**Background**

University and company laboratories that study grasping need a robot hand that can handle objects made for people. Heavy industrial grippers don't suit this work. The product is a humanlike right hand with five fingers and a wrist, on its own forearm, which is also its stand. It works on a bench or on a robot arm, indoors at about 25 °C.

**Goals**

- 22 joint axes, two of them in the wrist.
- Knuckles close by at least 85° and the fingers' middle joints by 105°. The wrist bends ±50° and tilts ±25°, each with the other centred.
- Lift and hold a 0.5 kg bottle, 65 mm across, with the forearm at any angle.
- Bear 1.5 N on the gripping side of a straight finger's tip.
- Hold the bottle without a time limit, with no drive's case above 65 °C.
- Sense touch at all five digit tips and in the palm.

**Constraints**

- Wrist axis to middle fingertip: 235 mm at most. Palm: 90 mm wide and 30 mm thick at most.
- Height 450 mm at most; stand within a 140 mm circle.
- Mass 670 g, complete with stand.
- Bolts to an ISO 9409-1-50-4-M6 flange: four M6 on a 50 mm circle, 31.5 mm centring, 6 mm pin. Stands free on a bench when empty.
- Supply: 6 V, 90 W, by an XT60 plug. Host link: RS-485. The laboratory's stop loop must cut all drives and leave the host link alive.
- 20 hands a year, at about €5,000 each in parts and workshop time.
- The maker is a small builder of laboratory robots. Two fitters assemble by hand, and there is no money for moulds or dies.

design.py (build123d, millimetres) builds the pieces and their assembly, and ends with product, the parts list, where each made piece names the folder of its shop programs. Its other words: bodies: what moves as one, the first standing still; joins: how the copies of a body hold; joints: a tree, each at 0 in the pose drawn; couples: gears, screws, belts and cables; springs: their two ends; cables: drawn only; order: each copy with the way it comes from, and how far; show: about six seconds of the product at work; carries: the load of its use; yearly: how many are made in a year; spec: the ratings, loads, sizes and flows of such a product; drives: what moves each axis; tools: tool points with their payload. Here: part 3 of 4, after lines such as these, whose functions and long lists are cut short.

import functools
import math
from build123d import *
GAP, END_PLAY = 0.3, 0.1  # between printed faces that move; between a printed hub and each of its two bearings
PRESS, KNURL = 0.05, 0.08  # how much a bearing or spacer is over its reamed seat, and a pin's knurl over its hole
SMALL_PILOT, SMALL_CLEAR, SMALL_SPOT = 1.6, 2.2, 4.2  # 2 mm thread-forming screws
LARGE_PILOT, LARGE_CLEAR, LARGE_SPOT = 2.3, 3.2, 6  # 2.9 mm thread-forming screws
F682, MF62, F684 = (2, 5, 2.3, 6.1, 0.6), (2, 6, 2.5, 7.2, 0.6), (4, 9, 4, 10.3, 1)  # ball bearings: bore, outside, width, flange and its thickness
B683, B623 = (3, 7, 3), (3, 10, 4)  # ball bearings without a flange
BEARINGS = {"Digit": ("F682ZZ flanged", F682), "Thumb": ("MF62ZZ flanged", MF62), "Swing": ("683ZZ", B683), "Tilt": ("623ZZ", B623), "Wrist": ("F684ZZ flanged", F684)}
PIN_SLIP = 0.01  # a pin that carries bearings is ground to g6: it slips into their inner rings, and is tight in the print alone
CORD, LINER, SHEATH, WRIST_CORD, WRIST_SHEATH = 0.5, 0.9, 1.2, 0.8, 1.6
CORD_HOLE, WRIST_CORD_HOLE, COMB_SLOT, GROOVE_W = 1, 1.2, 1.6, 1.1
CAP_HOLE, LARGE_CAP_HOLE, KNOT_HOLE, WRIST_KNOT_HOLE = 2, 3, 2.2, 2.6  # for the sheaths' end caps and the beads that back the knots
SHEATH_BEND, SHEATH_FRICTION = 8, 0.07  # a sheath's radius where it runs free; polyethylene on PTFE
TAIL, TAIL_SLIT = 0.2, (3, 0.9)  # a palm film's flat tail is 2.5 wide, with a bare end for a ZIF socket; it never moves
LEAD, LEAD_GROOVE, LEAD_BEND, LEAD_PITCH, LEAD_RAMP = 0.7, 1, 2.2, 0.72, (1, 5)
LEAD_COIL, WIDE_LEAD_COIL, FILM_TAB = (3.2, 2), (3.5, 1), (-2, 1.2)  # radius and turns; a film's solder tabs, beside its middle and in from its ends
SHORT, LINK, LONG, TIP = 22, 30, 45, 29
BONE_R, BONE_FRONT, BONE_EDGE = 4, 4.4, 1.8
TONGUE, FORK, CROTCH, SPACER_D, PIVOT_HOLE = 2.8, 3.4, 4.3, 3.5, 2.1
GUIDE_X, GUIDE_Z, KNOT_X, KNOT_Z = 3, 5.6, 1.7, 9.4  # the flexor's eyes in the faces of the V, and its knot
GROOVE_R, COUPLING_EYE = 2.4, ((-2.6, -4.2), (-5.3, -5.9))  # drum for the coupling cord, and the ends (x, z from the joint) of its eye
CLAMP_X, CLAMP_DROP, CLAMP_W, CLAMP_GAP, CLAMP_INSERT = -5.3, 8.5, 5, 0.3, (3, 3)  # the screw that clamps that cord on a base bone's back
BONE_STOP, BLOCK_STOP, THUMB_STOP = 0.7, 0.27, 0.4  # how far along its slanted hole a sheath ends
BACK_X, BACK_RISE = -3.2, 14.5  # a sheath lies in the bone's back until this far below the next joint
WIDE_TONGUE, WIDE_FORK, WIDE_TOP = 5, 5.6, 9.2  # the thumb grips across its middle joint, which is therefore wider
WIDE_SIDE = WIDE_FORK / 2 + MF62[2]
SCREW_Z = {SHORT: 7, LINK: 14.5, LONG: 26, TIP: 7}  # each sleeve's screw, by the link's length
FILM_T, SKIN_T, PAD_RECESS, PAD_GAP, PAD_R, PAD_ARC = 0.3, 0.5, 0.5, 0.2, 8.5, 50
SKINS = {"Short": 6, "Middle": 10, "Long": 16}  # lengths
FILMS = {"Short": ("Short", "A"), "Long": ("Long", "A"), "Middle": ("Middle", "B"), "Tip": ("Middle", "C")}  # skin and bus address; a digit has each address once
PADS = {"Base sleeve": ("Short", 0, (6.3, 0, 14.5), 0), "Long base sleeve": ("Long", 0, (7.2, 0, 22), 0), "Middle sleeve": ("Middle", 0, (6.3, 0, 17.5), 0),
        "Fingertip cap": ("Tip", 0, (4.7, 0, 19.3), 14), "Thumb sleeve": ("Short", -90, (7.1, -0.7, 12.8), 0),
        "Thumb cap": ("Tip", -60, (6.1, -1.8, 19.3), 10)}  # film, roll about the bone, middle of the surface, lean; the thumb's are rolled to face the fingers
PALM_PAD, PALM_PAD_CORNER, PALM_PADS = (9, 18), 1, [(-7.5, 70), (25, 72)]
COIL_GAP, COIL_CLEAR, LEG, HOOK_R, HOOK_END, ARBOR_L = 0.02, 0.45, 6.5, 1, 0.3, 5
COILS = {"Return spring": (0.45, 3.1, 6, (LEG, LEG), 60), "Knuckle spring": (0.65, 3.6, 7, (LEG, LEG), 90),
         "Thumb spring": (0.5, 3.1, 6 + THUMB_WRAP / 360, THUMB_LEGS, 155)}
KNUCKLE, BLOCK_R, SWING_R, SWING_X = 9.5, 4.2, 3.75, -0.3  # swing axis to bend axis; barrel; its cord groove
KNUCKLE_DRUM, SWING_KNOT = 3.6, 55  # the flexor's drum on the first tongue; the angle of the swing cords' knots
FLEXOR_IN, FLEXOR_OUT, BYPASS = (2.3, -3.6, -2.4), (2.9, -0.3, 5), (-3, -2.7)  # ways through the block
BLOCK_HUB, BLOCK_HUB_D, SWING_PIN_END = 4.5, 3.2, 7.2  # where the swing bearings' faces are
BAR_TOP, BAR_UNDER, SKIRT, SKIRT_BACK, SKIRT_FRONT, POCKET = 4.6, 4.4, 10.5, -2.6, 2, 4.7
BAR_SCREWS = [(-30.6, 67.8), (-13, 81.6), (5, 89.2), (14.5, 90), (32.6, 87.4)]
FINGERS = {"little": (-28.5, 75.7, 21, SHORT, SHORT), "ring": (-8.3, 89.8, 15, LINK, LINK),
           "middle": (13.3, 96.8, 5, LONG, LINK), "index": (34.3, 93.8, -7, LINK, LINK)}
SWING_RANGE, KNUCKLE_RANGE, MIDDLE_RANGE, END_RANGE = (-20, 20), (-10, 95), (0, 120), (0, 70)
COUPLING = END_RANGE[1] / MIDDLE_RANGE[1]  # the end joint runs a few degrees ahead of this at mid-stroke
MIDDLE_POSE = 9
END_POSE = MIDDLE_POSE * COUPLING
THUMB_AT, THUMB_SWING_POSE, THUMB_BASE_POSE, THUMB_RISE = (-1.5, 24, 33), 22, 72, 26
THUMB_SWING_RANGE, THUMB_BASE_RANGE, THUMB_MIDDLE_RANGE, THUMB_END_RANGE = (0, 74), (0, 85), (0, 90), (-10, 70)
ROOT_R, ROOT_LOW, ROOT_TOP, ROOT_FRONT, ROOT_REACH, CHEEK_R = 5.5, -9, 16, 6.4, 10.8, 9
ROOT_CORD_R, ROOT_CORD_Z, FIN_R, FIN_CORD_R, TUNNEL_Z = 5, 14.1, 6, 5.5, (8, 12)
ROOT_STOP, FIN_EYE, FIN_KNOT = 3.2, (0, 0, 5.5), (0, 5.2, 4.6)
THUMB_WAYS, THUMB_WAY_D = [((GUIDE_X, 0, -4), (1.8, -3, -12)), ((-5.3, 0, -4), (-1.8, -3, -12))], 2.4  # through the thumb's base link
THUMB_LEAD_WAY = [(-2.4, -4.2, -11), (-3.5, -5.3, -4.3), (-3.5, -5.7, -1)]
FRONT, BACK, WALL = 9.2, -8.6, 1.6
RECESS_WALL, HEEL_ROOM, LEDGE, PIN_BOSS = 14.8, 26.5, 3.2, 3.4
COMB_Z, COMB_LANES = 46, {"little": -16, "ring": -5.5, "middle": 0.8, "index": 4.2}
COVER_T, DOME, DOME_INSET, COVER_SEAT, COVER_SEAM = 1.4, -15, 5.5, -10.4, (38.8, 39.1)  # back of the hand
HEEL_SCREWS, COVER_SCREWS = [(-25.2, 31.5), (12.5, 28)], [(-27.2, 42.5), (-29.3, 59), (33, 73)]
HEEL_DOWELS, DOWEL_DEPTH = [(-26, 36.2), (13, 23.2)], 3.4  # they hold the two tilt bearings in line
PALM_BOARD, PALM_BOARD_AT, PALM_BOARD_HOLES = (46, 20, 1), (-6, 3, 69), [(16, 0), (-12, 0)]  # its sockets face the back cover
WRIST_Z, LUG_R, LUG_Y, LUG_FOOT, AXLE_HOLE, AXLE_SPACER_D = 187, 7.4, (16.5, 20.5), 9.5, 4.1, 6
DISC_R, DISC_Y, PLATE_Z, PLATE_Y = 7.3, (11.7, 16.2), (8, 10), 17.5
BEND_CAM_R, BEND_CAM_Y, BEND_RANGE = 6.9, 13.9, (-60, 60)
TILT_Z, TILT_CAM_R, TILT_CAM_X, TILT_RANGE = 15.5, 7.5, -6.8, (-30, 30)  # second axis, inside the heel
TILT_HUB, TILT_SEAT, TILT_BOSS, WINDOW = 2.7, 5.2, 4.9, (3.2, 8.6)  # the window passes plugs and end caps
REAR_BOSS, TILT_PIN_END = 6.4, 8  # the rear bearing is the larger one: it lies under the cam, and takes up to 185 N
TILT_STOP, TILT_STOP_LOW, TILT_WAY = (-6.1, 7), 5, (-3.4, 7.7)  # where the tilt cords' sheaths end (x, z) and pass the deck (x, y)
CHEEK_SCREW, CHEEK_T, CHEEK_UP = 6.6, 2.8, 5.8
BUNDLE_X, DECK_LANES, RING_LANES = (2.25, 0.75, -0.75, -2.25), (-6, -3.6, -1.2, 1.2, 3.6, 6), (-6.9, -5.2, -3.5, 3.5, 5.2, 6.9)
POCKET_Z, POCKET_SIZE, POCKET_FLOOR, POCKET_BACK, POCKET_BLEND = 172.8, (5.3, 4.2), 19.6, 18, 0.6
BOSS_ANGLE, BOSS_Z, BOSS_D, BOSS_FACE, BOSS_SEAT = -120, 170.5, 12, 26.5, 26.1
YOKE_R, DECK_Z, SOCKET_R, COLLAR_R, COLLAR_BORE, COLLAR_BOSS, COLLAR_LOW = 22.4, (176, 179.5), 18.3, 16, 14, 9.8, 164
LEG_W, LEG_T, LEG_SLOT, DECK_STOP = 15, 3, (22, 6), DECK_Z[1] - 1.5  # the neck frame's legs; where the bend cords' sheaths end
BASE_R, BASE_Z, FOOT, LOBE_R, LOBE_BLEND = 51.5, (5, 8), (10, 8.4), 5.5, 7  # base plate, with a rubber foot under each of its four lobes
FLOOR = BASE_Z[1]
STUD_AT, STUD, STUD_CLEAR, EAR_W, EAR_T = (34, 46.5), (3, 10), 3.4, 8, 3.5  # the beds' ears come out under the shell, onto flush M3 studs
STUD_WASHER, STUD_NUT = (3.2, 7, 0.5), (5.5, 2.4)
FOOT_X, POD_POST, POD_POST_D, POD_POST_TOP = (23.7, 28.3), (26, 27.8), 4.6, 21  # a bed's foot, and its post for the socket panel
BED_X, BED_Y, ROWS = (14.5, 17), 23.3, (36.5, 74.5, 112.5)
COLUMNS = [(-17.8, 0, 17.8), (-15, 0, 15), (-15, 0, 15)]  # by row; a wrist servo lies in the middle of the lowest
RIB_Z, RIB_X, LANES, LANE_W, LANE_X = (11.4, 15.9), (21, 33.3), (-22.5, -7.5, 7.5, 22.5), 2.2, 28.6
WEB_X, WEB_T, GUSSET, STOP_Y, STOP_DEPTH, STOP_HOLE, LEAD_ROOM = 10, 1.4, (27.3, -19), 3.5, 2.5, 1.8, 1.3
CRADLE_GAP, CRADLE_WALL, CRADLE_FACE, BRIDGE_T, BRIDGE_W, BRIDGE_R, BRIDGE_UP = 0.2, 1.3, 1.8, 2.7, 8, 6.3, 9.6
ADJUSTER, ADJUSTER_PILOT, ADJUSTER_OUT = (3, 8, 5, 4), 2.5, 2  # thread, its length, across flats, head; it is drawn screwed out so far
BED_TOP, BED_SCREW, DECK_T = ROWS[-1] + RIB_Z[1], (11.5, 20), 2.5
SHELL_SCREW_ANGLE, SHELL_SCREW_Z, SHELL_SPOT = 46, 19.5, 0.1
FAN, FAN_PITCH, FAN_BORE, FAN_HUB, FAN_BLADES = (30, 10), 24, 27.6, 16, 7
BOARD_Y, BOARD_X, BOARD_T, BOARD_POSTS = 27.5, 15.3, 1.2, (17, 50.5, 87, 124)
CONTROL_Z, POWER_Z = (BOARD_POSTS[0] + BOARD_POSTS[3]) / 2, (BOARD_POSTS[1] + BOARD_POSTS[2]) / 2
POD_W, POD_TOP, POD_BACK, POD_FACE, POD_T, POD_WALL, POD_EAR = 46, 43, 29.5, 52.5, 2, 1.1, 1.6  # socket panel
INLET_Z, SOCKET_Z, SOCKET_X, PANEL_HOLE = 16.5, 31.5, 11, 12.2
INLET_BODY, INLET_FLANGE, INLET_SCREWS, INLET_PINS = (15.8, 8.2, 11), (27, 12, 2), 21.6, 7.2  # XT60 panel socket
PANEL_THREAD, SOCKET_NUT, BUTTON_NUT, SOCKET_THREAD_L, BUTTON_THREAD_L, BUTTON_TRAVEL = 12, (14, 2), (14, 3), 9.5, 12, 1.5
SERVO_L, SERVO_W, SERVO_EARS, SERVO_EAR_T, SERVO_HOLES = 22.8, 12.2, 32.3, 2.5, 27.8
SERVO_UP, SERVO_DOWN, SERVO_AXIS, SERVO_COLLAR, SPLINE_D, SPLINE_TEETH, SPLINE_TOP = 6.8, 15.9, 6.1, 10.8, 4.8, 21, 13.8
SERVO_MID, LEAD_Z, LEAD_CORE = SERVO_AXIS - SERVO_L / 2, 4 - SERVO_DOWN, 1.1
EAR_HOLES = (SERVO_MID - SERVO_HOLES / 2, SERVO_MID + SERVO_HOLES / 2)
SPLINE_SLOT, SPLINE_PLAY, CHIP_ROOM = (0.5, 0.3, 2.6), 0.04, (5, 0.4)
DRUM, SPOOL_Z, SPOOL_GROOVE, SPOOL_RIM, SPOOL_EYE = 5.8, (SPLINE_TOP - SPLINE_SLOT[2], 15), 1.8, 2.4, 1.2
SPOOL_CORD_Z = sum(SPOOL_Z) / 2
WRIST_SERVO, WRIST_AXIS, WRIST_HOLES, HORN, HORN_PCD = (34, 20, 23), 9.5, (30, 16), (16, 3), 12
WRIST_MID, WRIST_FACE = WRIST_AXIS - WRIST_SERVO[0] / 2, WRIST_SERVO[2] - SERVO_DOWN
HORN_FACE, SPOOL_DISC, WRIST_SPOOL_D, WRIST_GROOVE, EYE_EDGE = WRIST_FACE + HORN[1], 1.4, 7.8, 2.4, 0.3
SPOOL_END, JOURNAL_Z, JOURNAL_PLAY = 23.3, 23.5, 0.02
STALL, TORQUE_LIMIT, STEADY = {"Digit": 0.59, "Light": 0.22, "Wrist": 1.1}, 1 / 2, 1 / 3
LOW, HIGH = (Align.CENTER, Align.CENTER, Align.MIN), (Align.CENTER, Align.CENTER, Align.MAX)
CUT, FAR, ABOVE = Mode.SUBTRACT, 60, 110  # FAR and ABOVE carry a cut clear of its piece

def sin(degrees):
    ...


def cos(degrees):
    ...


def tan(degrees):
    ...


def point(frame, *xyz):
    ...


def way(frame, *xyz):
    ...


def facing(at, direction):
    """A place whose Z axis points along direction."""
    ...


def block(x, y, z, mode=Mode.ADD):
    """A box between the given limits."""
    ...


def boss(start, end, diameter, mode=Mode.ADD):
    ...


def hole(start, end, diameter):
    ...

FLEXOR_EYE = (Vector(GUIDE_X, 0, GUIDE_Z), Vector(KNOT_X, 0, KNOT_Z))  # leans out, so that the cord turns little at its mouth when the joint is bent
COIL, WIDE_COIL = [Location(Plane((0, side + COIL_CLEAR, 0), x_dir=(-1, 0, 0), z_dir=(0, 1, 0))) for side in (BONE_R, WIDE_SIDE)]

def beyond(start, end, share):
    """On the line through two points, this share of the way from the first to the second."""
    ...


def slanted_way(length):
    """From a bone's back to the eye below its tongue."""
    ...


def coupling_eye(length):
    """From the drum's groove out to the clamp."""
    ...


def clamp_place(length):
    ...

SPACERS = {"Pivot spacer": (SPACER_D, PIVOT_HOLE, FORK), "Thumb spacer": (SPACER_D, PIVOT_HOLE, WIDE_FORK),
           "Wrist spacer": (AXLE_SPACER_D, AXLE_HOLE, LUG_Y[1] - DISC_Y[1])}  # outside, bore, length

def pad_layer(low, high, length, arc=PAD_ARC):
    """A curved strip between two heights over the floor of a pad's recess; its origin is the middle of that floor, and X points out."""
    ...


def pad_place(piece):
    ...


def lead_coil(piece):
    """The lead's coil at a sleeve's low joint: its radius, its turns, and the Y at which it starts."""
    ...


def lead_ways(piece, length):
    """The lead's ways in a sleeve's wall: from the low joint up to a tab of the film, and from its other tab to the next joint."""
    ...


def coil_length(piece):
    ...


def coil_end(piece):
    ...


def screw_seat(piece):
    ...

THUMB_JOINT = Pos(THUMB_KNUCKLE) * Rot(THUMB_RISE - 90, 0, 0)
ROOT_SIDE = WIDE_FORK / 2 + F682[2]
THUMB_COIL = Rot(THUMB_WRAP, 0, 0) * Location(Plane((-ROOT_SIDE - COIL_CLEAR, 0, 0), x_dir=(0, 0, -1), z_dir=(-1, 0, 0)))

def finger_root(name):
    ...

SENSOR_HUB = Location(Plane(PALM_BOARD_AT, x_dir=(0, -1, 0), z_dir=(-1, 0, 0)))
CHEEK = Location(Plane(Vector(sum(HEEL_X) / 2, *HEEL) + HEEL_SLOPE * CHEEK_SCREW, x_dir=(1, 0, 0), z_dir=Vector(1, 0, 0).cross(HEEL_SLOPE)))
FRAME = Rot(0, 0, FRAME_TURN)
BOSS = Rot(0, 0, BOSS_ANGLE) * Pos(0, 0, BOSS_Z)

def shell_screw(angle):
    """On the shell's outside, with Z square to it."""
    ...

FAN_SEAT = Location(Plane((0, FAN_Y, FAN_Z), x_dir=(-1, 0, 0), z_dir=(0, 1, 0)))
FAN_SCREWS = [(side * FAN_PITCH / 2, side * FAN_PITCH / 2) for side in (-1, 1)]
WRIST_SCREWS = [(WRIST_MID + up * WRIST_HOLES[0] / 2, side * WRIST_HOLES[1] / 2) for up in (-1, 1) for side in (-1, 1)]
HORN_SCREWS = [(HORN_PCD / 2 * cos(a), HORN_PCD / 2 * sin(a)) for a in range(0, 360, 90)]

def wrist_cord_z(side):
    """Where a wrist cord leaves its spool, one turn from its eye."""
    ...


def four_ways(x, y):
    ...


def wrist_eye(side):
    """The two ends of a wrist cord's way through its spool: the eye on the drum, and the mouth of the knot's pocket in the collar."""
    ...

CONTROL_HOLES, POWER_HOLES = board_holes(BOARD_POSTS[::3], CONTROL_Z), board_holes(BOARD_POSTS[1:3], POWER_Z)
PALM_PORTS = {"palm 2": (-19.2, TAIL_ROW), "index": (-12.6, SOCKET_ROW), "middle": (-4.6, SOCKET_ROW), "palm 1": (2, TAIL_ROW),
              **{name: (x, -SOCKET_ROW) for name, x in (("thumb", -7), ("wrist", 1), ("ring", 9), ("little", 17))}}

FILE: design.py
# Bought parts, by their outsides; a bearing is its two rings, and its row of balls is one band on the outer ring


def pan_screw(d, length, head, height, forming=False, washer=0):
    tip = (0.1 * d, 0.8 * d) if forming else (0.38 * d, 0.12 * d)
    with BuildPart() as part:
        with BuildSketch(Plane.XZ):
            with BuildLine():
                flange = [(washer / 2, 0), (washer / 2, 0.4), (head / 2, 0.4)] if washer else [(head / 2, 0)]
                Polyline((0.29 * head, height), (0, height), (0, -length), (tip[0], -length), (d / 2, tip[1] - length), (d / 2, 0),
                         *flange, (head / 2, 0.45 * height))
                RadiusArc((head / 2, 0.45 * height), (0.29 * head, height), -0.3 * head)
            make_face()
        revolve(axis=Axis.Z)
        with Locations(Pos(0, 0, height), Pos(0, 0, height) * Rot(0, 0, 90)):
            Box(0.5 * head, 0.12 * head, 1.1 * height, mode=CUT)
    return part.part


def countersunk_screw(d, length):
    with BuildPart() as part:
        Cylinder(d / 2, length, align=HIGH)
        Cone(d / 2, 1.12 * d, 0.62 * d, align=HIGH)
        with BuildSketch():
            RegularPolygon(0.31 * d, 6, major_radius=False)
        extrude(amount=-0.45 * d, mode=CUT)
    return part.part


def nut(d, flats, height):
    with BuildPart() as part:
        Cylinder(flats * 0.58, height, align=LOW)
        chamfer(part.edges().filter_by(GeomType.CIRCLE), flats * 0.06)
        with BuildSketch():
            RegularPolygon(flats / 2, 6, major_radius=False)
            Circle(d / 2, mode=CUT)
        extrude(amount=height, mode=Mode.INTERSECT)
    return part.part


def washer(bore, outside, thickness):
    with BuildPart() as part:
        Cylinder(outside / 2, thickness, align=LOW)
        Hole(bore / 2)
    return part.part


def dowel(d, length):
    with BuildPart() as part:
        Cylinder(d / 2, length, align=LOW)
        chamfer(part.edges().filter_by(GeomType.CIRCLE), d / 10)
    return part.part


def ground_pin(d, length):
    return dowel(d - PIN_SLIP, length)


def knurled_pin(d, length, start, end):
    with BuildPart() as part:
        add(ground_pin(d, length))
        boss((0, 0, start), (0, 0, end), d + KNURL)
    return part.part


def rubber_foot():
    with BuildPart() as part:
        Cone(FOOT[1] / 2, FOOT[0] / 2, BASE_Z[0], align=HIGH)
    return part.part


def cord_adjuster():
    thread, length, flats, head = ADJUSTER
    with BuildPart() as part:
        with BuildSketch():
            RegularPolygon(flats / 2, 6, major_radius=False, rotation=30)
        extrude(amount=head)
        Cylinder(thread / 2, length, align=HIGH)
        with Locations((0, 0, head)):
            CounterBoreHole(WRIST_CORD_HOLE / 2, LARGE_CAP_HOLE / 2, STOP_DEPTH)
    return part.part


def threaded_insert(thread, outside, length):
    with BuildPart() as part:
        Cylinder(outside / 2, length, align=HIGH)
        Hole(thread / 2)
    return part.part


def ball_row(bore, outside, width, play=0, mode=Mode.ADD):
    with Locations((0, 0, width / 2)):
        Torus((bore + outside) / 4, 0.15 * (outside - bore) + play, mode=mode)


def inner_ring(bore, outside, width, *_):
    with BuildPart() as part:
        Cylinder((2 * bore + outside) / 6, width, align=LOW)
        Hole(bore / 2)
        ball_row(bore, outside, width, 0.03, CUT)
    return part.part


def outer_ring(bore, outside, width, flange=0, thickness=0):
    with BuildPart() as part:
        Cylinder(outside / 2, width, align=LOW)
        if flange:
            boss((0, 0, width - thickness), (0, 0, width), flange)
        with Locations((0, 0, 0), (0, 0, width)):
            Cylinder(outside * 0.43, 0.4, mode=CUT)  # the shields lie below the faces
        Hole((2 * bore + outside) / 6 + 0.05)
        ball_row(bore, outside, width)
    return part.part


def servo_case():
    with BuildPart() as part:
        with BuildSketch(Plane.XY.offset(-SERVO_DOWN)):
            with Locations((SERVO_MID, 0)):
                RectangleRounded(SERVO_L, SERVO_W, 0.6)
        extrude(amount=SERVO_DOWN + SERVO_UP)
        with BuildSketch():
            with Locations((SERVO_MID, 0)):
                RectangleRounded(SERVO_EARS, SERVO_W, 1)
            with Locations(*[(x, 0) for x in EAR_HOLES]):
                Circle(1, mode=CUT)
        extrude(amount=SERVO_EAR_T)
        boss((0, 0, SERVO_UP), (0, 0, SERVO_COLLAR), 11.6)
        boss((-6.6, 0, SERVO_UP), (-6.6, 0, SERVO_COLLAR), 5.6)
        hole((0, 0, SERVO_COLLAR - 2), (0, 0, SERVO_COLLAR), SPLINE_D + 0.4)
        with Locations((SERVO_AXIS, 0, LEAD_Z)):
            Box(3, 3.9, 1.7, mode=CUT)  # where the lead comes out
    return part.part


def servo_output():
    with BuildPart() as part:
        boss((0, 0, SERVO_COLLAR - 2), (0, 0, SPLINE_TOP), SPLINE_D)
        with Locations((0, 0, SPLINE_TOP)):
            with PolarLocations(SPLINE_D / 2, SPLINE_TEETH):
                Box(*SPLINE_SLOT, align=HIGH, mode=CUT)
            Hole(1, 4)
    return part.part


def wrist_servo_case():
    with BuildPart() as part:
        with BuildSketch(Plane.XY.offset(-SERVO_DOWN)):
            with Locations((WRIST_MID, 0)):
                RectangleRounded(*WRIST_SERVO[:2], 1.5)
        extrude(amount=WRIST_SERVO[2])
        hole((0, 0, WRIST_FACE - 2), (0, 0, WRIST_FACE), 7.4)
        for x, y in WRIST_SCREWS:
            hole((x, y, WRIST_FACE - 5.5), (x, y, WRIST_FACE), 2)
        with Locations((WRIST_AXIS, 0, LEAD_Z)):
            Box(3, 3.9, 1.7, mode=CUT)  # the lead's socket
    return part.part


def wrist_servo_output():
    with BuildPart() as part:
        boss((0, 0, WRIST_FACE - 2), (0, 0, HORN_FACE), 7)
        boss((0, 0, WRIST_FACE + 0.1), (0, 0, HORN_FACE), HORN[0])
        for x, y in HORN_SCREWS:
            hole((x, y, WRIST_FACE), (x, y, HORN_FACE), 2)
    return part.part


def film(kind):
    return pad_layer(0, FILM_T, SKINS[FILMS[kind][0]])


def fan_frame():
    with BuildPart() as part:
        with BuildSketch():
            RectangleRounded(FAN[0], FAN[0], 2.5)
            Circle(FAN_BORE / 2, mode=CUT)
            with GridLocations(FAN_PITCH, FAN_PITCH, 2, 2):
                Circle(LARGE_CLEAR / 2, mode=CUT)
        extrude(amount=FAN[1])
        Cylinder(FAN_HUB / 2, 1.8, align=LOW)
        with PolarLocations((FAN_HUB + FAN_BORE) / 4, 3, -90):
            Box(7, 3.4, 1.8, align=LOW)
        block((-1.05, 1.05), (-FAN[0], 1 - FAN_HUB / 2), (0, 1.1), CUT)  # where the leads come out
    return part.part

def fan_rotor():
    with BuildPart() as part:
        boss((0, 0, 2.2), (0, 0, FAN[1] - 0.5), FAN_HUB)
        fillet(part.edges().sort_by(Axis.Z)[-1], 0.6)
        with Locations((0, 0, 5.8)), PolarLocations((FAN_HUB + FAN_BORE) / 4 - 0.8, FAN_BLADES):
            Box(5.6, 8, 0.7, rotation=(40, 0, 0))  # flat blades
    return part.part


def power_inlet():
    with BuildPart() as part:
        with BuildSketch():
            RectangleRounded(*INLET_FLANGE[:2], 3)
            with Locations((-INLET_SCREWS / 2, 0), (INLET_SCREWS / 2, 0)):
                Circle(SMALL_CLEAR / 2, mode=CUT)
        extrude(amount=INLET_FLANGE[2])
        Box(*INLET_BODY, align=HIGH)
        block((-6.9, 6.9), (-3.2, 3.2), (-6, INLET_FLANGE[2]), CUT)
        for x in (-INLET_PINS / 2, INLET_PINS / 2):
            boss((x, 0, -INLET_BODY[2] - 3.5), (x, 0, 0.5), 3.5)
    return part.part


def data_socket():
    with BuildPart() as part:
        boss((0, 0, -6.5), (0, 0, SOCKET_THREAD_L), PANEL_THREAD)
        Cylinder(7.5, 2, align=HIGH)
        hole((0, 0, 1), (0, 0, 10), 9.6)
        with Locations((0, 0, -10)), PolarLocations(2.7, 5):
            Cylinder(0.45, 17.5, align=LOW)
    return part.part


def button_body():
    with BuildPart() as part:
        Cylinder(7, 1.5, align=LOW)
        chamfer(part.edges().sort_by(Axis.Z)[-1], 0.8)
        Cylinder(PANEL_THREAD / 2, BUTTON_THREAD_L, align=HIGH)
        Cylinder(5, 18, align=HIGH)
        with Locations((-2.5, 0, -18), (2.5, 0, -18)):
            Box(0.5, 2.2, 5, align=HIGH)
        hole((0, 0, -2.6), (0, 0, 2), 9.2)
    return part.part


def button_cap():
    with BuildPart() as part:
        boss((0, 0, -1), (0, 0, 1.8), 9)
        fillet(part.edges().sort_by(Axis.Z)[-1], 0.25)
    return part.part


# Where each copy sits, what it moves with, and the step that puts it there

HAND = Pos(0, 0, WRIST_Z)
BEDS = (FRAME, FRAME * Rot(0, 0, 180))
SERVOS = [[["index swing", "wrist bend", "middle swing"], ["thumb IP", "index PIP", "thumb swing"], ["thumb CMC", "index MCP", "thumb MCP"]],
          [["ring swing", "wrist tilt", "little swing"], ["middle PIP", "ring PIP", "little PIP"], ["middle MCP", "ring MCP", "little MCP"]]]  # by bed, row and column
LIGHT_JOINTS = [*[f"{name} swing" for name in FINGERS], "thumb IP"]
SERVO_SEATS = {joint: (bed, row, column) for bed, rows in enumerate(SERVOS) for row, joints in enumerate(rows) for column, joint in enumerate(joints)}
BASE_LINKS = {SHORT: ("Short base bone", "Short base sleeve"), LINK: ("Base bone", "Base sleeve"), LONG: ("Long bone", "Long base sleeve")}
MIDDLE_LINKS = {SHORT: ("Short bone", "Short middle sleeve"), LINK: ("Finger bone", "Middle sleeve")}
THUMB_ROOT = HAND * Pos(THUMB_AT) * Rot(0, 0, -THUMB_SWING_POSE)
THUMB_BASE = THUMB_ROOT * Pos(0, ROOT_REACH, 0)
CONTROL = FRAME * Location(Plane((0, -BOARD_Y, CONTROL_Z), x_dir=(1, 0, 0), z_dir=(0, -1, 0)))
POWER = FRAME * Location(Plane((0, BOARD_Y, POWER_Z), x_dir=(-1, 0, 0), z_dir=(0, 1, 0)))
PANEL = FRAME * Location(Plane((0, POD_FACE, 0), x_dir=(-1, 0, 0), z_dir=(0, 1, 0)))
INLET, SOCKET, BUTTON = PANEL * Pos(0, INLET_Z, 0), PANEL * Pos(-SOCKET_X, SOCKET_Z, -POD_T), PANEL * Pos(SOCKET_X, SOCKET_Z, 0)
PLACES, BODIES, BODY_OF = {}, {"forearm": [], "wrist ring": [], "palm": []}, {}
JOINS, JOINTS, COUPLES, SPRINGS, ORDER, CABLES, MOTORS, YIELDS = [], [], [], [], [], [], {}, {}


def fit(piece, body, place, side=(0, 0, 1), travel=20, join=None):
    """A step of assembly: a new copy of the piece comes to its place from this side of its own."""
    PLACES.setdefault(piece, []).append(place)
    copy = f"{piece}-{len(PLACES[piece])}"
    BODIES.setdefault(body, []).append(copy)
    BODY_OF[copy] = body
    if join:
        JOINS.append([copy, join[0]["put"][0], join[1]])
    return {"put": [copy], "from": list(way(place, *side)), "travel": travel}


def together(*steps):
    return {**steps[0], "put": [copy for step in steps for copy in step["put"]]}


def group(name, steps, frame, side=(0, 0, 1), travel=30):
    """Builds these steps aside, and gives the step that brings them in as one."""
    ORDER.append({"group": name, "steps": steps})
    return {"put": [f"@{name}"], "from": list(way(frame, *side)), "travel": travel}


def screws(piece, body, frame, spots, direction=(0, 0, 1)):
    return together(*[fit(piece, body, frame * facing(spot, direction)) for spot in spots])


def bearing(kind, housing, shaft, place, travel=8):
    """Pressed into the housing by its outer ring, with its inner ring a slip fit on the body called shaft."""
    outer = fit(f"{kind} bearing outer ring", BODY_OF[housing["put"][0]], place, travel=travel, join=(housing, "press"))
    return together(outer, fit(f"{kind} bearing inner ring", shaft, place))


def hinge(name, on, moves, frame, axis, limits=None, pose=0):
    travel = {"range": [limit - pose for limit in limits]} if limits else {}
    JOINTS.append({"name": name, "type": "hinge", "on": on, "moves": moves, "at": list(frame.position), "axis": list(way(frame, *axis)), **travel})


def fork_bearings(fork, shaft, joint, gap=FORK, kind="Digit"):
    return [bearing(kind, fork, shaft, joint * facing((0, side * gap / 2, 0), (0, side, 0))) for side in (-1, 1)]


def pressed_spacer(piece, tongue, place):
    """Pressed into a tongue, about the middle of its place and along its Z."""
    return fit(piece, BODY_OF[tongue["put"][0]], place * Pos(0, 0, -SPACERS[piece][2] / 2), travel=12, join=(tongue, "press"))


def pivot(tongue, joint, screw="Pivot screw", half=BONE_R, nut_piece="Pivot nut, thread lock"):
    """The screw and nut that clamp a tongue's spacer between its two inner rings; the joint's axis is its Y."""
    return [fit(piece, tongue, joint * facing((0, side * half, 0), (0, side, 0)), travel=14) for piece, side in ((screw, -1), (nut_piece, 1))]


def spring(piece, first, last, place):
    (_, radius, _, legs, _), step = COILS[piece], fit(piece, first, place, travel=8)
    hook = point(place * coil_end(piece), radius, legs[1], HOOK_END - coil_length(piece))
    SPRINGS.append({"copy": step["put"][0], "from": [first, list(point(place, radius, -legs[0], 0))], "to": [last, list(hook)]})
    return step


def touch_pad(film_piece, skin_piece, under, place, side):
    body = BODY_OF[under["put"][0]]
    sensor = fit(film_piece, body, place, side, 5, (under, "glue"))
    return [sensor, fit(skin_piece, body, place, side, 5, (sensor, "glue"))]


def link(body, parent, below, pieces, length, joint, limits, pose=0):
    """A bone with its bearings, spacer and sleeve, hinged on the parent's tongue, which is at below."""
    frame, wide, base = below * Rot(0, pose, 0), pieces[0] == "Thumb bone", pieces in BASE_LINKS.values()
    core, cover = fit(pieces[0], body, frame), fit(pieces[1], body, frame, travel=length + 5)
    LINKS[body] = (parent, pieces[1], length, pose)
    if pieces[1] in PADS:  # pad and leads are laid before the sleeve goes on
        kind = PADS[pieces[1]][0]
        pad = touch_pad(f"{kind} film", f"{FILMS[kind][0]} skin", cover, frame * pad_place(pieces[1]), (1, 0, 0))
        cover = group(f"{body} sleeve", [cover, *pad], frame, travel=length + 5)
    steps = [core, *fork_bearings(core, parent, frame, *((WIDE_FORK, "Thumb") if wide else (FORK, "Digit")))]
    if length != TIP:
        steps.append(pressed_spacer("Pivot spacer", core, frame * facing((0, 0, length), (0, 1, 0))))
    if base:
        steps.append(fit("Clamp insert", body, frame * clamp_place(length), travel=8, join=(core, "press")))  # melted in
    steps += [cover, screws("Screw 2x8", body, frame, [(0, -screw_seat(pieces[1]), SCREW_Z[length])], (0, -1, 0))]
    if base:
        steps.append(fit("Cord clamp screw, thread lock", body, frame * clamp_place(length) * Pos(0, 0, CLAMP_GAP), travel=10))
    hinge(joint, parent, body, frame, (0, 1, 0), limits, pose)
    if base:  # a long nut is the arbor of the knuckle's spring
        closing = [*pivot(parent, frame, nut_piece="Knuckle nut, thread lock"), spring("Knuckle spring", parent, body, frame * COIL)]
    elif wide:
        closing = [*pivot(parent, frame, "Thumb joint screw", WIDE_SIDE), spring("Return spring", parent, body, frame * WIDE_COIL)]
    else:
        closing = [*pivot(parent, frame), spring("Return spring", parent, body, frame * COIL)]
    return frame, [group(body, steps, below, travel=15), *closing]


def outer_links(name, parent, below, pieces, length, joints, limits, tip_cap="Fingertip cap"):
    """A digit's middle and end links."""
    middle, first = link(f"{name} middle link", parent, below, pieces, length, f"{name} {joints[0]}", limits[0], MIDDLE_POSE)
    tip, second = link(f"{name} tip", f"{name} middle link", middle * Pos(0, 0, length), ("Fingertip bone", tip_cap), TIP,
                       f"{name} {joints[1]}", limits[1], END_POSE)
    FRAMES.update({f"{name} middle link": middle, f"{name} tip": tip})
    return first + second


def finger(name, bar):
    base_length, middle_length = FINGERS[name][3:]
    root, knuckle, base_link = HAND * finger_root(name), f"{name} knuckle", f"{name} base link"
    hinge(f"{name} swing", "palm", knuckle, root, (1, 0, 0), SWING_RANGE)
    swing_block = fit("Knuckle block", knuckle, root)
    tongue = pressed_spacer("Pivot spacer", swing_block, root * facing((0, 0, KNUCKLE), (0, 1, 0)))
    base, first = link(base_link, knuckle, root * Pos(0, 0, KNUCKLE), BASE_LINKS[base_length], base_length, f"{name} MCP", KNUCKLE_RANGE)
    rest = outer_links(name, base_link, base * Pos(0, 0, base_length), MIDDLE_LINKS[middle_length], middle_length, ("PIP", "DIP"), (MIDDLE_RANGE, END_RANGE))
    FRAMES.update({knuckle: root, base_link: base})
    COUPLES.append({"follows": f"{name} DIP", "drive": f"{name} PIP", "ratio": COUPLING, "cable": True})
    # The pin's tail stands free, to be drawn by. While it is pressed in, a forked 0.1 shim holds the block off the front bearing's inner ring
    pin = fit("Swing pin", knuckle, root * facing((SWING_PIN_END, 0, 0), (-1, 0, 0)), join=(swing_block, "press"))
    seats = [bearing("Digit", bar, knuckle, root * facing((side * (BLOCK_HUB + F682[2]), 0, 0), (-side, 0, 0))) for side in (1, -1)]
    from_pocket = [{"put": step["put"], "path": [list(Vector(step["from"]) * 3), list(way(root, 0, 0, 1) * 25)]} for step in seats]
    return [*from_pocket, group(f"{name} finger", [swing_block, tongue, *first, *rest], root), pin]


def thumb(palm):
    hinge("thumb swing", "palm", "thumb root", THUMB_ROOT, (0, 0, -1), THUMB_SWING_RANGE, THUMB_SWING_POSE)
    hinge("thumb CMC", "thumb root", "thumb base link", THUMB_BASE, (1, 0, 0), THUMB_BASE_RANGE, THUMB_BASE_POSE)
    root, across, base = fit("Thumb root", "thumb root", THUMB_ROOT), THUMB_BASE * Rot(0, 0, 90), fit("Thumb base link", "thumb base link", THUMB_BASE)
    ends = [THUMB_ROOT * facing((0, 0, z - out * B683[2]), (0, 0, out)) for z, out in ((ROOT_LOW, -1), (ROOT_TOP, 1))]
    outer = [base, pressed_spacer("Thumb spacer", base, THUMB_BASE * facing((0, 0, 0), (1, 0, 0))),
             pressed_spacer("Thumb spacer", base, THUMB_BASE * THUMB_JOINT * facing((0, 0, 0), (0, 1, 0))),
             *outer_links("thumb", "thumb base link", THUMB_BASE * THUMB_JOINT, ("Thumb bone", "Thumb sleeve"), SHORT,
                          ("MCP", "IP"), (THUMB_MIDDLE_RANGE, THUMB_END_RANGE), "Thumb cap")]
    # The upper pin stands free, to be drawn by
    pins = [fit(piece, "palm", place, travel=16, join=(palm, "press")) for piece, place in zip(("Thumb pin", "Upper thumb pin"), ends)]
    steps = [root, *[bearing("Swing", root, "palm", place) for place in ends], *fork_bearings(root, "thumb base link", across, WIDE_FORK),
             group("thumb links", outer, THUMB_BASE * THUMB_JOINT), *pivot("thumb base link", across, "Thumb screw", ROOT_SIDE),
             spring("Thumb spring", "thumb base link", "thumb root", THUMB_BASE * THUMB_COIL)]
    return [group("thumb", steps, THUMB_ROOT, (0, 1, 0)), *pins]


def hand():
    """Everything that bends at the wrist, built on the palm."""
    tilt, hub = HAND * Pos(0, 0, TILT_Z), HAND * SENSOR_HUB
    hinge("wrist bend", "forearm", "wrist ring", HAND, (0, 1, 0), BEND_RANGE)
    hinge("wrist tilt", "wrist ring", "palm", tilt, (1, 0, 0), TILT_RANGE)
    palm, bar, ring = fit("Palm", "palm", HAND), fit("Knuckle bar", "palm", HAND), fit("Wrist ring", "wrist ring", HAND)
    tilt_bearing = lambda kind, housing, side: bearing(kind, housing, "wrist ring", tilt * facing((side * (TILT_SEAT + BEARINGS[kind][1][2]), 0, 0), (-side, 0, 0)))
    ring_steps = [ring, fit("Tilt pin", "wrist ring", tilt * facing((TILT_PIN_END, 0, 0), (-1, 0, 0)), join=(ring, "press")),
                  fit("Cheek insert", "wrist ring", HAND * CHEEK * Pos(0, 0, -CHEEK_T), join=(ring, "press")),  # melted in
                  *[bearing("Wrist", ring, "forearm", HAND * facing((0, side * (DISC_Y[1] - F684[2]), 0), (0, side, 0))) for side in (-1, 1)]]
    heel = fit("Heel plate", "palm", HAND)
    from_behind = lambda spots: screws("Screw 2x8", "palm", HAND, [(COVER_SEAT, *at) for at in spots], (-1, 0, 0))
    dowels = [fit("Heel dowel", "palm", HAND * facing((BACK + DOWEL_DEPTH, *at), (-1, 0, 0)), join=(palm, "press")) for at in HEEL_DOWELS]
    pads = [step for at in PALM_PADS for step in touch_pad("Palm film", "Palm skin", palm, HAND * Location(Plane.YZ.offset(FRONT - PAD_RECESS)) * Pos(at), (0, 0, 1))]
    fingers = [bar, *[step for name in FINGERS for step in finger(name, bar)]]
    return [palm, *pads, together(*dowels), tilt_bearing("Swing", palm, 1), *thumb(palm), group("fingers", fingers, HAND),
            screws("Screw 2x6", "palm", HAND, [(FRONT, *at) for at in BAR_SCREWS], (1, 0, 0)), group("wrist ring", ring_steps, HAND, (-1, 0, 0)),
            fit("Heel cheek", "wrist ring", HAND * CHEEK), fit("Cheek screw, thread lock", "wrist ring", HAND * CHEEK),
            group("heel plate", [heel, tilt_bearing("Tilt", heel, -1)], HAND, (-1, 0, 0)), from_behind(HEEL_SCREWS),
            fit("Palm board", "palm", hub), screws("Screw 2x6", "palm", hub, [(*at, PALM_BOARD[2]) for at in PALM_BOARD_HOLES]),
            fit("Back cover", "palm", HAND, (-1, 0, 0)), from_behind(COVER_SCREWS)]


def flexor_arm(eye, limits, drum=GROOVE_R):
    """The mean lever of a cord that runs from an eye (x, z) below the joint, over the tongue's drum or clear of it, to the eye in the fork."""
    near, far, wound = math.hypot(*eye), math.hypot(GUIDE_X, GUIDE_Z), drum + CORD / 2
    lifts_off = math.acos(wound / near) + math.acos(wound / far)
    gaps = [math.atan2(*eye) - math.atan2(GUIDE_X, GUIDE_Z) - math.radians(angle) for angle in limits]
    spans = [math.sqrt(near ** 2 + far ** 2 - 2 * near * far * math.cos(min(gap, lifts_off))) + wound * max(gap - lifts_off, 0) for gap in gaps]
    return (spans[0] - spans[1]) / (gaps[0] - gaps[1])


def lever_and_speed(joint):
    """A joint's cord lever, and its speed in degrees a second."""
    eye, thumb_eye, knuckle_eye = (GUIDE_X, -GUIDE_Z), THUMB_WAYS[0][0][::2], (FLEXOR_OUT[0], FLEXOR_OUT[2] - KNUCKLE)
    own = {"wrist bend": (BEND_CAM_R, 90), "wrist tilt": (TILT_CAM_R, 90), "thumb swing": (ROOT_CORD_R, 200), "thumb CMC": (FIN_CORD_R, 200),
           "thumb MCP": (flexor_arm(thumb_eye, THUMB_MIDDLE_RANGE), 200), "thumb IP": (flexor_arm(eye, THUMB_END_RANGE), 200)}
    fingers = {"swing": (SWING_R, 300), "MCP": (flexor_arm(knuckle_eye, KNUCKLE_RANGE, KNUCKLE_DRUM), 220), "PIP": (flexor_arm(eye, MIDDLE_RANGE), 300)}
    return own.get(joint) or fingers[joint.split()[1]]


def servo_kind(joint):
    return "Wrist" if joint.startswith("wrist") else "Light" if joint in LIGHT_JOINTS else "Digit"


def servo_place(joint):
    bed, row, column = SERVO_SEATS[joint]
    return BEDS[bed] * Location(Plane((BED_X[1], COLUMNS[row][column], ROWS[row]), x_dir=(0, 0, 1), z_dir=(1, 0, 0)))


def winding(joint, side=1):
    """A joint's cord, the radius that it is wound at, and how far out from the forearm's axis it runs."""
    cord, height = (WRIST_CORD, wrist_cord_z(side)) if servo_kind(joint) == "Wrist" else (CORD, SPOOL_CORD_Z)
    return cord, (DRUM + cord) / 2, BED_X[1] + height


def cord_ratio(joint):
    """A flexor's lever grows from about 3 or 4 to 5 or 6 as its joint bends; its mean stands here."""
    return round(lever_and_speed(joint)[0] / winding(joint)[1], 2)


def servo(joint, bed):
    kind, place, body = servo_kind(joint), servo_place(joint), f"{joint} spool"
    MOTORS[joint] = together(fit(f"{kind} servo", "forearm", place), fit(f"{kind} servo output", body, place))
    hinge(body, "forearm", body, place, (0, 0, 1))  # without a range, though a light servo turns 300 degrees only
    COUPLES.append({"follows": body, "drive": joint, "ratio": cord_ratio(joint), "cable": True})
    if kind != "Wrist":
        return [MOTORS[joint], screws("Screw 2x8", "forearm", place, [(x, 0, SERVO_EAR_T) for x in EAR_HOLES]),
                fit("Spool", body, place, travel=6), fit("Spool screw, thread lock", body, place * Pos(0, 0, SPOOL_Z[1]), travel=8)]
    steps = [MOTORS[joint], fit("Wrist spool", body, place), screws("Horn screw, thread lock", body, place, [(*at, HORN_FACE + SPOOL_DISC) for at in HORN_SCREWS])]
    return [bearing("Wrist", bed, body, place * Pos(0, 0, JOURNAL_Z)), group(f"{joint} servo", steps, place, (0, 0, -1), 45),
            screws("Case screw, thread lock", "forearm", place, [(*at, WRIST_FACE + CRADLE_FACE) for at in WRIST_SCREWS])]


def drive(joint):
    """Rated is a third of stall, which these servos bear in steady use; peak is their torque limit; both are less what the sheath loses."""
    stall = STALL[servo_kind(joint)] * cord_ratio(joint) * YIELDS[joint]
    return {"joint": joint, "by": MOTORS[joint]["put"], "rated": round(stall * STEADY, 3), "peak": round(stall * TORQUE_LIMIT, 3), "speed": lever_and_speed(joint)[1]}


def servo_bed(bed):
    """A swing or wrist axis has two opposed cords, which an adjuster draws tight; a single cord is kept tight by its joint's spring."""
    joints, frame = [joint for row in SERVOS[bed] for joint in row], fit("Servo bed", "forearm", BEDS[bed])
    loops = [(winding(joint)[2], *SERVO_SEATS[joint][1:]) for joint in joints if "swing" in joint or "wrist" in joint]
    adjusters = [(x, COLUMNS[row][column] + STOP_Y, ROWS[row] + RIB_Z[1] + ADJUSTER_OUT) for x, row, column in loops]
    ears = [BEDS[bed] * Pos(STUD_AT[0], side * STUD_AT[1], FLOOR + EAR_T) for side in (-1, 1)]
    from_front = [[0, 0, ADJUSTER[1] - ADJUSTER_OUT + GAP], list(way(BEDS[bed], 1, 0, 0) * 15)]
    steps = [frame, *[step for joint in joints for step in servo(joint, frame)],
             *[{"put": fit("Cord adjuster", "forearm", BEDS[bed] * Pos(at))["put"], "path": from_front} for at in adjusters]]
    return [group(f"servo bed {bed + 1}", steps, BEDS[bed]), together(*[fit("Base washer", "forearm", at, travel=8) for at in ears]),
            together(*[fit("Base nut, thread lock", "forearm", at * Pos(0, 0, STUD_WASHER[2]), travel=8) for at in ears])]


def base_plate():
    plate, lobes = fit("Base plate", "forearm", FRAME), [FRAME * Pos(*at, BASE_Z[0]) for at in four_ways(*STUD_AT)]
    from_below = lambda piece, join: together(*[fit(piece, "forearm", at, (0, 0, -1), join=(plate, join)) for at in lobes])
    return [plate, from_below("Base stud", "press"), from_below("Rubber foot", "glue")]


def socket_panel():
    JOINTS.append({"name": "button", "type": "slide", "on": "forearm", "moves": "button", "at": list(BUTTON.position),
                   "axis": list(way(BUTTON, 0, 0, -1)), "range": [0, BUTTON_TRAVEL]})
    steps = [fit("Socket panel", "forearm", FRAME), fit("Power inlet", "forearm", INLET),
             screws("Screw 2x6", "forearm", INLET, [(side * INLET_SCREWS / 2, 0, INLET_FLANGE[2]) for side in (-1, 1)]),
             fit("Data socket", "forearm", SOCKET, (0, 0, -1)), fit("Socket nut", "forearm", SOCKET * Pos(0, 0, POD_T), travel=10),
             together(fit("Button", "forearm", BUTTON, travel=25), fit("Button cap", "button", BUTTON)),
             fit("Button nut", "forearm", BUTTON * facing((0, 0, -POD_T), (0, 0, -1)), travel=24)]
    ears = [(side * POD_POST[0], POD_POST[1], POD_POST_TOP + POD_EAR) for side in (-1, 1)]
    return [{"put": group("socket panel", steps, FRAME)["put"], "path": [[0, 0, 2.5], list(way(FRAME, 0, 1, 0) * 40)]}, screws("Screw 2x6", "forearm", FRAME, ears)]


def circuit_board(piece, place, holes):
    return [fit(piece, "forearm", place, travel=30), screws("Screw 2x6", "forearm", place, [(*at, BOARD_T) for at in holes])]


def wrist_yoke():
    yoke, middle = fit("Wrist yoke", "forearm", Pos()), (LUG_Y[1] + DISC_Y[1]) / 2
    spacers = [pressed_spacer("Wrist spacer", yoke, HAND * facing((0, side * middle, 0), (0, side, 0))) for side in (-1, 1)]
    return group("wrist yoke", [yoke, *spacers], Pos())


def wrist_axle(side):
    screw = fit("Wrist screw", "forearm", HAND * facing((0, side * LUG_Y[1], 0), (0, side, 0)))
    inner_nut = fit("Wrist nut, thread lock", "forearm", HAND * facing((0, side * (DISC_Y[1] - F684[2]), 0), (0, -side, 0)))
    return [screw, {"put": inner_nut["put"], "path": [[0, -side * 5, 0], [25, 0, 0]]}]


def shell(piece, side):
    seats = [facing((0, side * POCKET_FLOOR, POCKET_Z), (0, side, 0))]
    seats += [shell_screw(side * angle) * Pos(0, 0, -SHELL_SPOT) for angle in (SHELL_SCREW_ANGLE, 180 - SHELL_SCREW_ANGLE)]
    half, fan = fit(piece, "forearm", FRAME, (0, side, 0), FAR), FRAME * FAN_SEAT
    if side > 0:
        hinge("fan", "forearm", "fan rotor", fan, (0, 0, 1))
        steps = [half, together(fit("Fan", "forearm", fan, (0, 0, -1)), fit("Fan rotor", "fan rotor", fan)),
                 screws("Screw 2.9x16", "forearm", fan, [(*at, 0) for at in FAN_SCREWS], (0, 0, -1))]
        half = group("rear shell", steps, FRAME, (0, side, 0), FAR)
    return [half, *[fit("Black screw 2.9x9.5", "forearm", FRAME * at) for at in seats]]


FRAMES, LINKS = {"forearm": FRAME, "wrist ring": HAND, "palm": HAND, "thumb root": THUMB_ROOT, "thumb base link": THUMB_BASE}, {}
MAIN_STEPS = [
    *base_plate(), *servo_bed(0), *servo_bed(1), *socket_panel(),
    fit("Neck frame", "forearm", FRAME), screws("Screw 2.9x9.5", "forearm", FRAME, [(*at, BED_TOP + DECK_T) for at in four_ways(*BED_SCREW)]),
    *circuit_board("Control board", CONTROL, CONTROL_HOLES), *circuit_board("Power board", POWER, POWER_HOLES),
    wrist_yoke(), screws("Screw 2.9x16", "forearm", BOSS, [(BOSS_SEAT, 0, 0)], (1, 0, 0)),
    group("hand", hand(), HAND), *wrist_axle(-1), *wrist_axle(1), *shell("Rear shell", 1), *shell("Front shell", -1)]


# Cords, sheaths and wires; a station is (body, point).
# The sheaths' brass end caps, the knots with their beads and the plugs aren't drawn, and a lead, tail or data cable is one line for all its cores

SHEATH_FINISH, CORD_FINISH, LINER_FINISH, LEAD_FINISH = "white plastic cord sheath", "white plastic cord", "white plastic PTFE liner", "black plastic"
# A sheath crosses the neck in an S between two heights. The deepest S pays out 14 mm for the knuckle; the tilt's holds 8, of which the bend takes 4
NECK_BOW, NECK_BOWS = (138, 162), {"PIP": (145.5, 146.5), "IP": (145.5, 146.5), "bend": (133, 147), "tilt": (141, 147)}
THUMB_BOW = [(3, 21), (-8, 28), (-8, 40), (8, 43)]  # in the palm, for the thumb's swing and base joint
LEAD_LOOPS = {"little": (-22, 50), "ring": (-9, 50), "middle": (7, 73), "index": (29, 70)}  # y and z of the slack that a lead has for its finger's swing
LAST_EYE = 20  # degrees that a cord turns in its last eye, on the mean


def on(body, *points, frame=None):
    return [(body, point(frame or FRAMES[body], *at)) for at in points]


def corners(stations):
    """Each station with the stretch before it, the one after it, and the angle between them."""
    for k, (body, here) in enumerate(stations):
        before, after = here - stations[max(k - 1, 0)][1], stations[min(k + 1, len(stations) - 1)][1] - here
        yield body, here, before, after, before.get_angle(after) if before.length and after.length else 0


def rounded(stations, radius, sharper_than=50):
    """The points and headings of a line through the stations, with its corners rounded."""
    through = []
    for body, here, before, after, angle in corners(stations):
        ends = [(here, before + after)]
        if angle > sharper_than:
            cut = min(radius * tan(angle / 2), 0.48 * before.length, 0.48 * after.length)
            ends = [(here - before.normalized() * cut, before), (here + after.normalized() * cut, after)]
        through += [[body, [round(v, 2) for v in at], [round(v, 3) for v in heading.normalized()]] for at, heading in ends]
    return through


def cable(d, finish, stations, radius=0):
    CABLES.append({"d": d, "finish": finish, "through": rounded(stations, max(radius, 3 * d, 2))})


def tendon(joint, side, sheath, cord, lined=False):
    """A cord from its knot on the spool to its knot in the hand, and its sheath from the bed's stop (side -1) or adjuster to the last of these stations."""
    (bed, row, column), (d, radius, x) = SERVO_SEATS[joint], winding(joint, side)
    y, z, eye = COLUMNS[row][column], ROWS[row], DRUM / 2 + SPOOL_EYE
    on_drum = lambda a, out: (x + side * out, y - side * radius * cos(a), z - radius * sin(a))
    if d == WRIST_CORD:
        tied = on(f"{joint} spool", *[beyond(*wrist_eye(side), share) for share in (0.75, -0.05)], frame=servo_place(joint))
        turns = [on_drum(a, d * (180 - a) / 360) for a in range(-135, 181, 45)]
    else:
        tied = on(f"{joint} spool", *[(out, y - side * eye, z) for out in (BED_X[1] + SPOOL_Z[1], x)], frame=BEDS[bed])
        turns = [on_drum(a, d / 2) for a in range(45, 181, 45)]
    wound = tied + on(f"{joint} spool", *turns, frame=BEDS[bed]) + on("forearm", (x, y + side * STOP_Y, z + RIB_Z[0]), frame=BEDS[bed])
    stop = z + RIB_Z[1] - STOP_DEPTH + (side > 0) * (ADJUSTER_OUT + ADJUSTER[3])
    rise, (low, high) = [(x, y + side * STOP_Y, stop + up) for up in (0, 6)], NECK_BOWS.get(joint.split()[1], NECK_BOW)
    if z != ROWS[-1]:
        lane = (LANE_X if row == 0 and d == CORD else winding(joint)[2], min(LANES, key=lambda at: abs(at - y - side * STOP_Y)))
        rise += [(*lane, ROWS[row + 1] - 2), (*lane, BED_TOP + 1)]
    rise += [(0.93 * rise[-1][0], 0.93 * rise[-1][1], low)]
    sheath = on("forearm", *rise, frame=BEDS[bed]) + [("forearm", Vector(sheath[0][1].X, sheath[0][1].Y, high))] + sheath
    run = rounded(sheath, SHEATH_BEND, 12)
    CABLES.append({"d": WRIST_SHEATH if d == WRIST_CORD else SHEATH, "finish": SHEATH_FINISH, "through": run})
    CABLES.append({"d": d, "finish": CORD_FINISH, "through": rounded(wound, 2) + run + rounded(sheath[-1:] + cord, 2)[1:]})
    if lined:
        cable(LINER, LINER_FINISH, [sheath[-1], cord[0]])
    turned = LAST_EYE + sum(corner[-1] for corner in corners(sheath))
    YIELDS[joint] = min(YIELDS.get(joint, 1), math.exp(-SHEATH_FRICTION * math.radians(turned)))


def through_wrist(lane, slot):
    x, y = BUNDLE_X[slot], DECK_LANES[lane]
    return on("forearm", (x, y, DECK_Z[0] - 4), (x, y, DECK_Z[1] + 1), frame=Pos()) + on("wrist ring", (x, RING_LANES[lane], PLATE_Z[0]), (x, RING_LANES[lane], TILT_Z + 1))


def knot(body):
    return on(body, *FLEXOR_EYE)


def along_bone(body, length):
    """Up a bone's back and across to its eye: the stations as far as a sheath goes, and the eye."""
    turn, eye = slanted_way(length)
    return on(body, (BACK_X - 0.5, 0, CROTCH - 0.5), turn, beyond(turn, eye, BONE_STOP)), on(body, eye)

def finger_cords(name, lane):
    base_length, middle_length = FINGERS[name][3:]
    knuckle, base, middle, tip = (f"{name} {part}" for part in ("knuckle", "base link", "middle link", "tip"))
    in_bar = lambda x, y, top: on("palm", (x, y, -SKIRT - 3), (x, y, top), frame=FRAMES[knuckle])
    fan_out = [(COMB_LANES[name], COMB_Z + z) for z in (-4, 3)]
    up_palm = lambda slot: through_wrist(lane, slot) + on("palm", *[(BUNDLE_X[slot], *at) for at in fan_out])
    over_drum = on(knuckle, FLEXOR_OUT, (KNUCKLE_DRUM + CORD / 2, 0, KNUCKLE)) + knot(base)
    in_block = on(knuckle, beyond(FLEXOR_IN, FLEXOR_OUT, -0.15), beyond(FLEXOR_IN, FLEXOR_OUT, BLOCK_STOP))
    tendon(f"{name} MCP", -1, up_palm(0) + in_bar(FLEXOR_IN[0], -4.4, -POCKET - 2) + in_block, over_drum, True)
    for side, slot in ((-1, 1), (1, 2)):
        wrap = on(knuckle, *[(SWING_X, side * SWING_R * cos(a), SWING_R * sin(a)) for a in (0, SWING_KNOT / 2, SWING_KNOT)])
        tendon(f"{name} swing", side, up_palm(slot) + in_bar(SWING_X, side * SWING_R, -POCKET - 2), wrap)
    back, eye = along_bone(base, base_length)
    bypass = in_bar(*BYPASS, -POCKET - 1) + on(knuckle, (*BYPASS, BAR_TOP + 0.8), (-4.7, -0.9, KNUCKLE - 1.7)) + on(base, (-4.8, -0.4, 1))
    tendon(f"{name} PIP", -1, up_palm(3) + bypass + back, eye + knot(middle), True)
    (back, eye), (drum_end, mouth) = along_bone(middle, middle_length), coupling_eye(base_length)
    clamped = (CLAMP_X - CLAMP_GAP / 2, CLAMP_INSERT[0] / 2, base_length - CLAMP_DROP)
    cable(CORD, CORD_FINISH, on(base, clamped, mouth, beyond(drum_end, mouth, 0.15), (-GROOVE_R - CORD / 2, 0, base_length)) + back + eye + knot(tip))
    cable(LINER, LINER_FINISH, back + eye)


def thumb_cords():
    pin_x, _, pin_z = THUMB_AT
    cord_z, tunnel_z, outside = pin_z + ROOT_CORD_Z, sum(TUNNEL_Z) / 2, COMB_LANES["index"] + 3
    to_recess = lambda lane, slot, x, z: through_wrist(lane, slot) + on("palm", (x, outside, z - 12), (x, outside, z), (x, RECESS_WALL, z))
    for side, slot in ((-1, 0), (1, 3)):
        wrap = on("thumb root", *[(-side * ROOT_CORD_R * sin(a), ROOT_CORD_R * cos(a), ROOT_CORD_Z) for a in range(90 + side * THUMB_SWING_POSE, 0, -21)])
        tendon("thumb swing", side, to_recess(4, slot, pin_x - side * ROOT_CORD_R, cord_z), wrap)
    across = on("palm", (pin_x, outside, pin_z + FIN_CORD_R)) + on("thumb root", (0, -4, FIN_CORD_R), (0, ROOT_STOP, FIN_CORD_R))
    tendon("thumb CMC", -1, through_wrist(5, 1) + across, on("thumb base link", FIN_EYE, FIN_KNOT))
    in_link = lambda *points: on("thumb base link", *points, frame=THUMB_BASE * THUMB_JOINT)
    across_root = lambda slot, layer, x: (through_wrist(4, slot) + on("palm", *[(layer, *at) for at in THUMB_BOW[:-1]], (pin_x + x, *THUMB_BOW[-1]))
                                          + on("thumb root", (x, -1, tunnel_z), (x, 4.5, tunnel_z + 0.6)))
    (eye, rear), (back, back_rear) = THUMB_WAYS
    tendon("thumb MCP", -1, across_root(1, 3.6, rear[0]) + in_link(rear, beyond(eye, rear, THUMB_STOP)), in_link(eye) + knot("thumb middle link"), True)
    bone_back, eye = along_bone("thumb middle link", SHORT)
    tendon("thumb IP", -1, across_root(2, -3.6, back_rear[0]) + in_link(back_rear, back) + on("thumb middle link", (-4.8, 0, 1)) + bone_back, eye + knot("thumb tip"), True)


def wrist_cords():
    for side in (-1, 1):
        x, y = -side * BEND_CAM_R, side * TILT_CAM_R
        sheath = on("forearm", (x, BEND_CAM_Y, COLLAR_LOW), (x, BEND_CAM_Y, DECK_STOP), frame=Pos())
        cam = on("wrist ring", *[(x * cos(a), BEND_CAM_Y, BEND_CAM_R * sin(a)) for a in (20, 45, 70, 85)])
        tendon("wrist bend", side, sheath, on("forearm", (x, BEND_CAM_Y, DECK_Z[1] + 2), frame=Pos()) + cam)
        sheath = on("forearm", *[(TILT_WAY[0], side * TILT_WAY[1], z) for z in (DECK_Z[0] - 5, DECK_Z[0] + 1)], frame=Pos())
        sheath += on("wrist ring", (TILT_STOP[0], y, TILT_STOP_LOW), (TILT_STOP[0], y, TILT_STOP[1]))
        cam = on("palm", *[(TILT_CAM_X, y * cos(a), TILT_Z + TILT_CAM_R * sin(a)) for a in (0, 30, 60, 85)])
        tendon("wrist tilt", side, sheath, on("wrist ring", (TILT_CAM_X, y, PLATE_Z[1])) + cam)


def hub_port(port):
    """Into a socket of the palm board: from below, or up its front and over its top edge."""
    (x, y), (height, reach, aside) = PALM_PORTS[port], (0.5, 1.3, 0) if port.startswith("palm") else (1.3, 3.5, -5)
    mouth, edge = PALM_BOARD[2] + height, PALM_BOARD[1] / 2 + reach
    lead = [(x + aside, edge - 4, -0.7), (x + aside, edge, -0.7), (x, edge, mouth)] if y > 0 else [(x, -edge - 1, mouth)]
    return on("palm", *lead, (x, y, mouth), frame=HAND * SENSOR_HUB)


def digit_lead(bodies, inward):
    """From the palm board's socket out to the tip: round each pivot screw, along each sleeve's groove, and from film to film."""
    run = rounded(inward, LEAD_BEND, 5)
    for body in bodies:
        parent, piece, length, pose = LINKS[body]
        (radius, turns, start), ways = lead_coil(piece), lead_ways(piece, length)
        turned = [k / 8 for k in range(8 * turns + 1)]
        run += rounded([(parent if t <= turns / 2 else body, point(FRAMES[body] * Rot(0, 360 * t + pose * (t / turns - 1), 0), -radius, start - t * LEAD_PITCH, 0))
                        for t in turned], 0)
        run += rounded(on(body, *ways[0]), LEAD_BEND, 5)[1:]
        if piece in PADS:
            CABLES.append({"d": LEAD, "finish": LEAD_FINISH, "through": run})
            run = [station for points in ways[1:] for station in rounded(on(body, *points), LEAD_BEND, 5)]


def sensor_wiring():
    for name, (y, z) in LEAD_LOOPS.items():
        knuckle, port = f"{name} knuckle", hub_port(name)[::-1]
        loop = on("palm", (-5.3, port[-1][1].Y, z), (-4.9, y, z), (-4.4, y, z + 6))
        in_bar = on("palm", (-3, -4.5, -SKIRT - 1), (-3, -4.5, -POCKET), frame=FRAMES[knuckle])
        on_block = on(knuckle, (-2.3, -3.8, 0), (-2.3, -3.8, 2.5), (-LEAD_COIL[0], lead_coil("Base sleeve")[2], KNUCKLE - 3.5))  # bonded to its side
        digit_lead([f"{name} {part}" for part in ("base link", "middle link", "tip")], port + loop + in_bar + on_block)
    beside_sheath = (on("palm", *[(-4.9, *at) for at in THUMB_BOW[1:-1]], (THUMB_AT[0] - 2.9, *THUMB_BOW[-1]))  # tied to the end joint's, which carries it along
                     + on("thumb root", (-2.4, -1, TUNNEL_Z[1] - 1.3), (-2.4, 6, TUNNEL_Z[1] - 1.3)))
    port = hub_port("thumb")[::-1] + on("palm", (-6.5, 9, 47), (-6.5, 6, THUMB_BOW[1][1]))
    digit_lead(["thumb middle link", "thumb tip"], port + beside_sheath + on("thumb base link", *THUMB_LEAD_WAY, frame=THUMB_BASE * THUMB_JOINT))
    for number, (y, z) in enumerate(PALM_PADS, 1):
        low, port = z - PALM_PAD[1] / 2, hub_port(f"palm {number}")
        slit = on("palm", (FRONT - PAD_RECESS + FILM_T / 2, y, low), (FRONT - PAD_RECESS, y, low - 0.45), (FRONT - WALL - 2, y, low - 0.45))
        cable(TAIL, LEAD_FINISH, slit + [("palm", port[0][1] + Vector(0.3, 0, -8))] + port, 4)
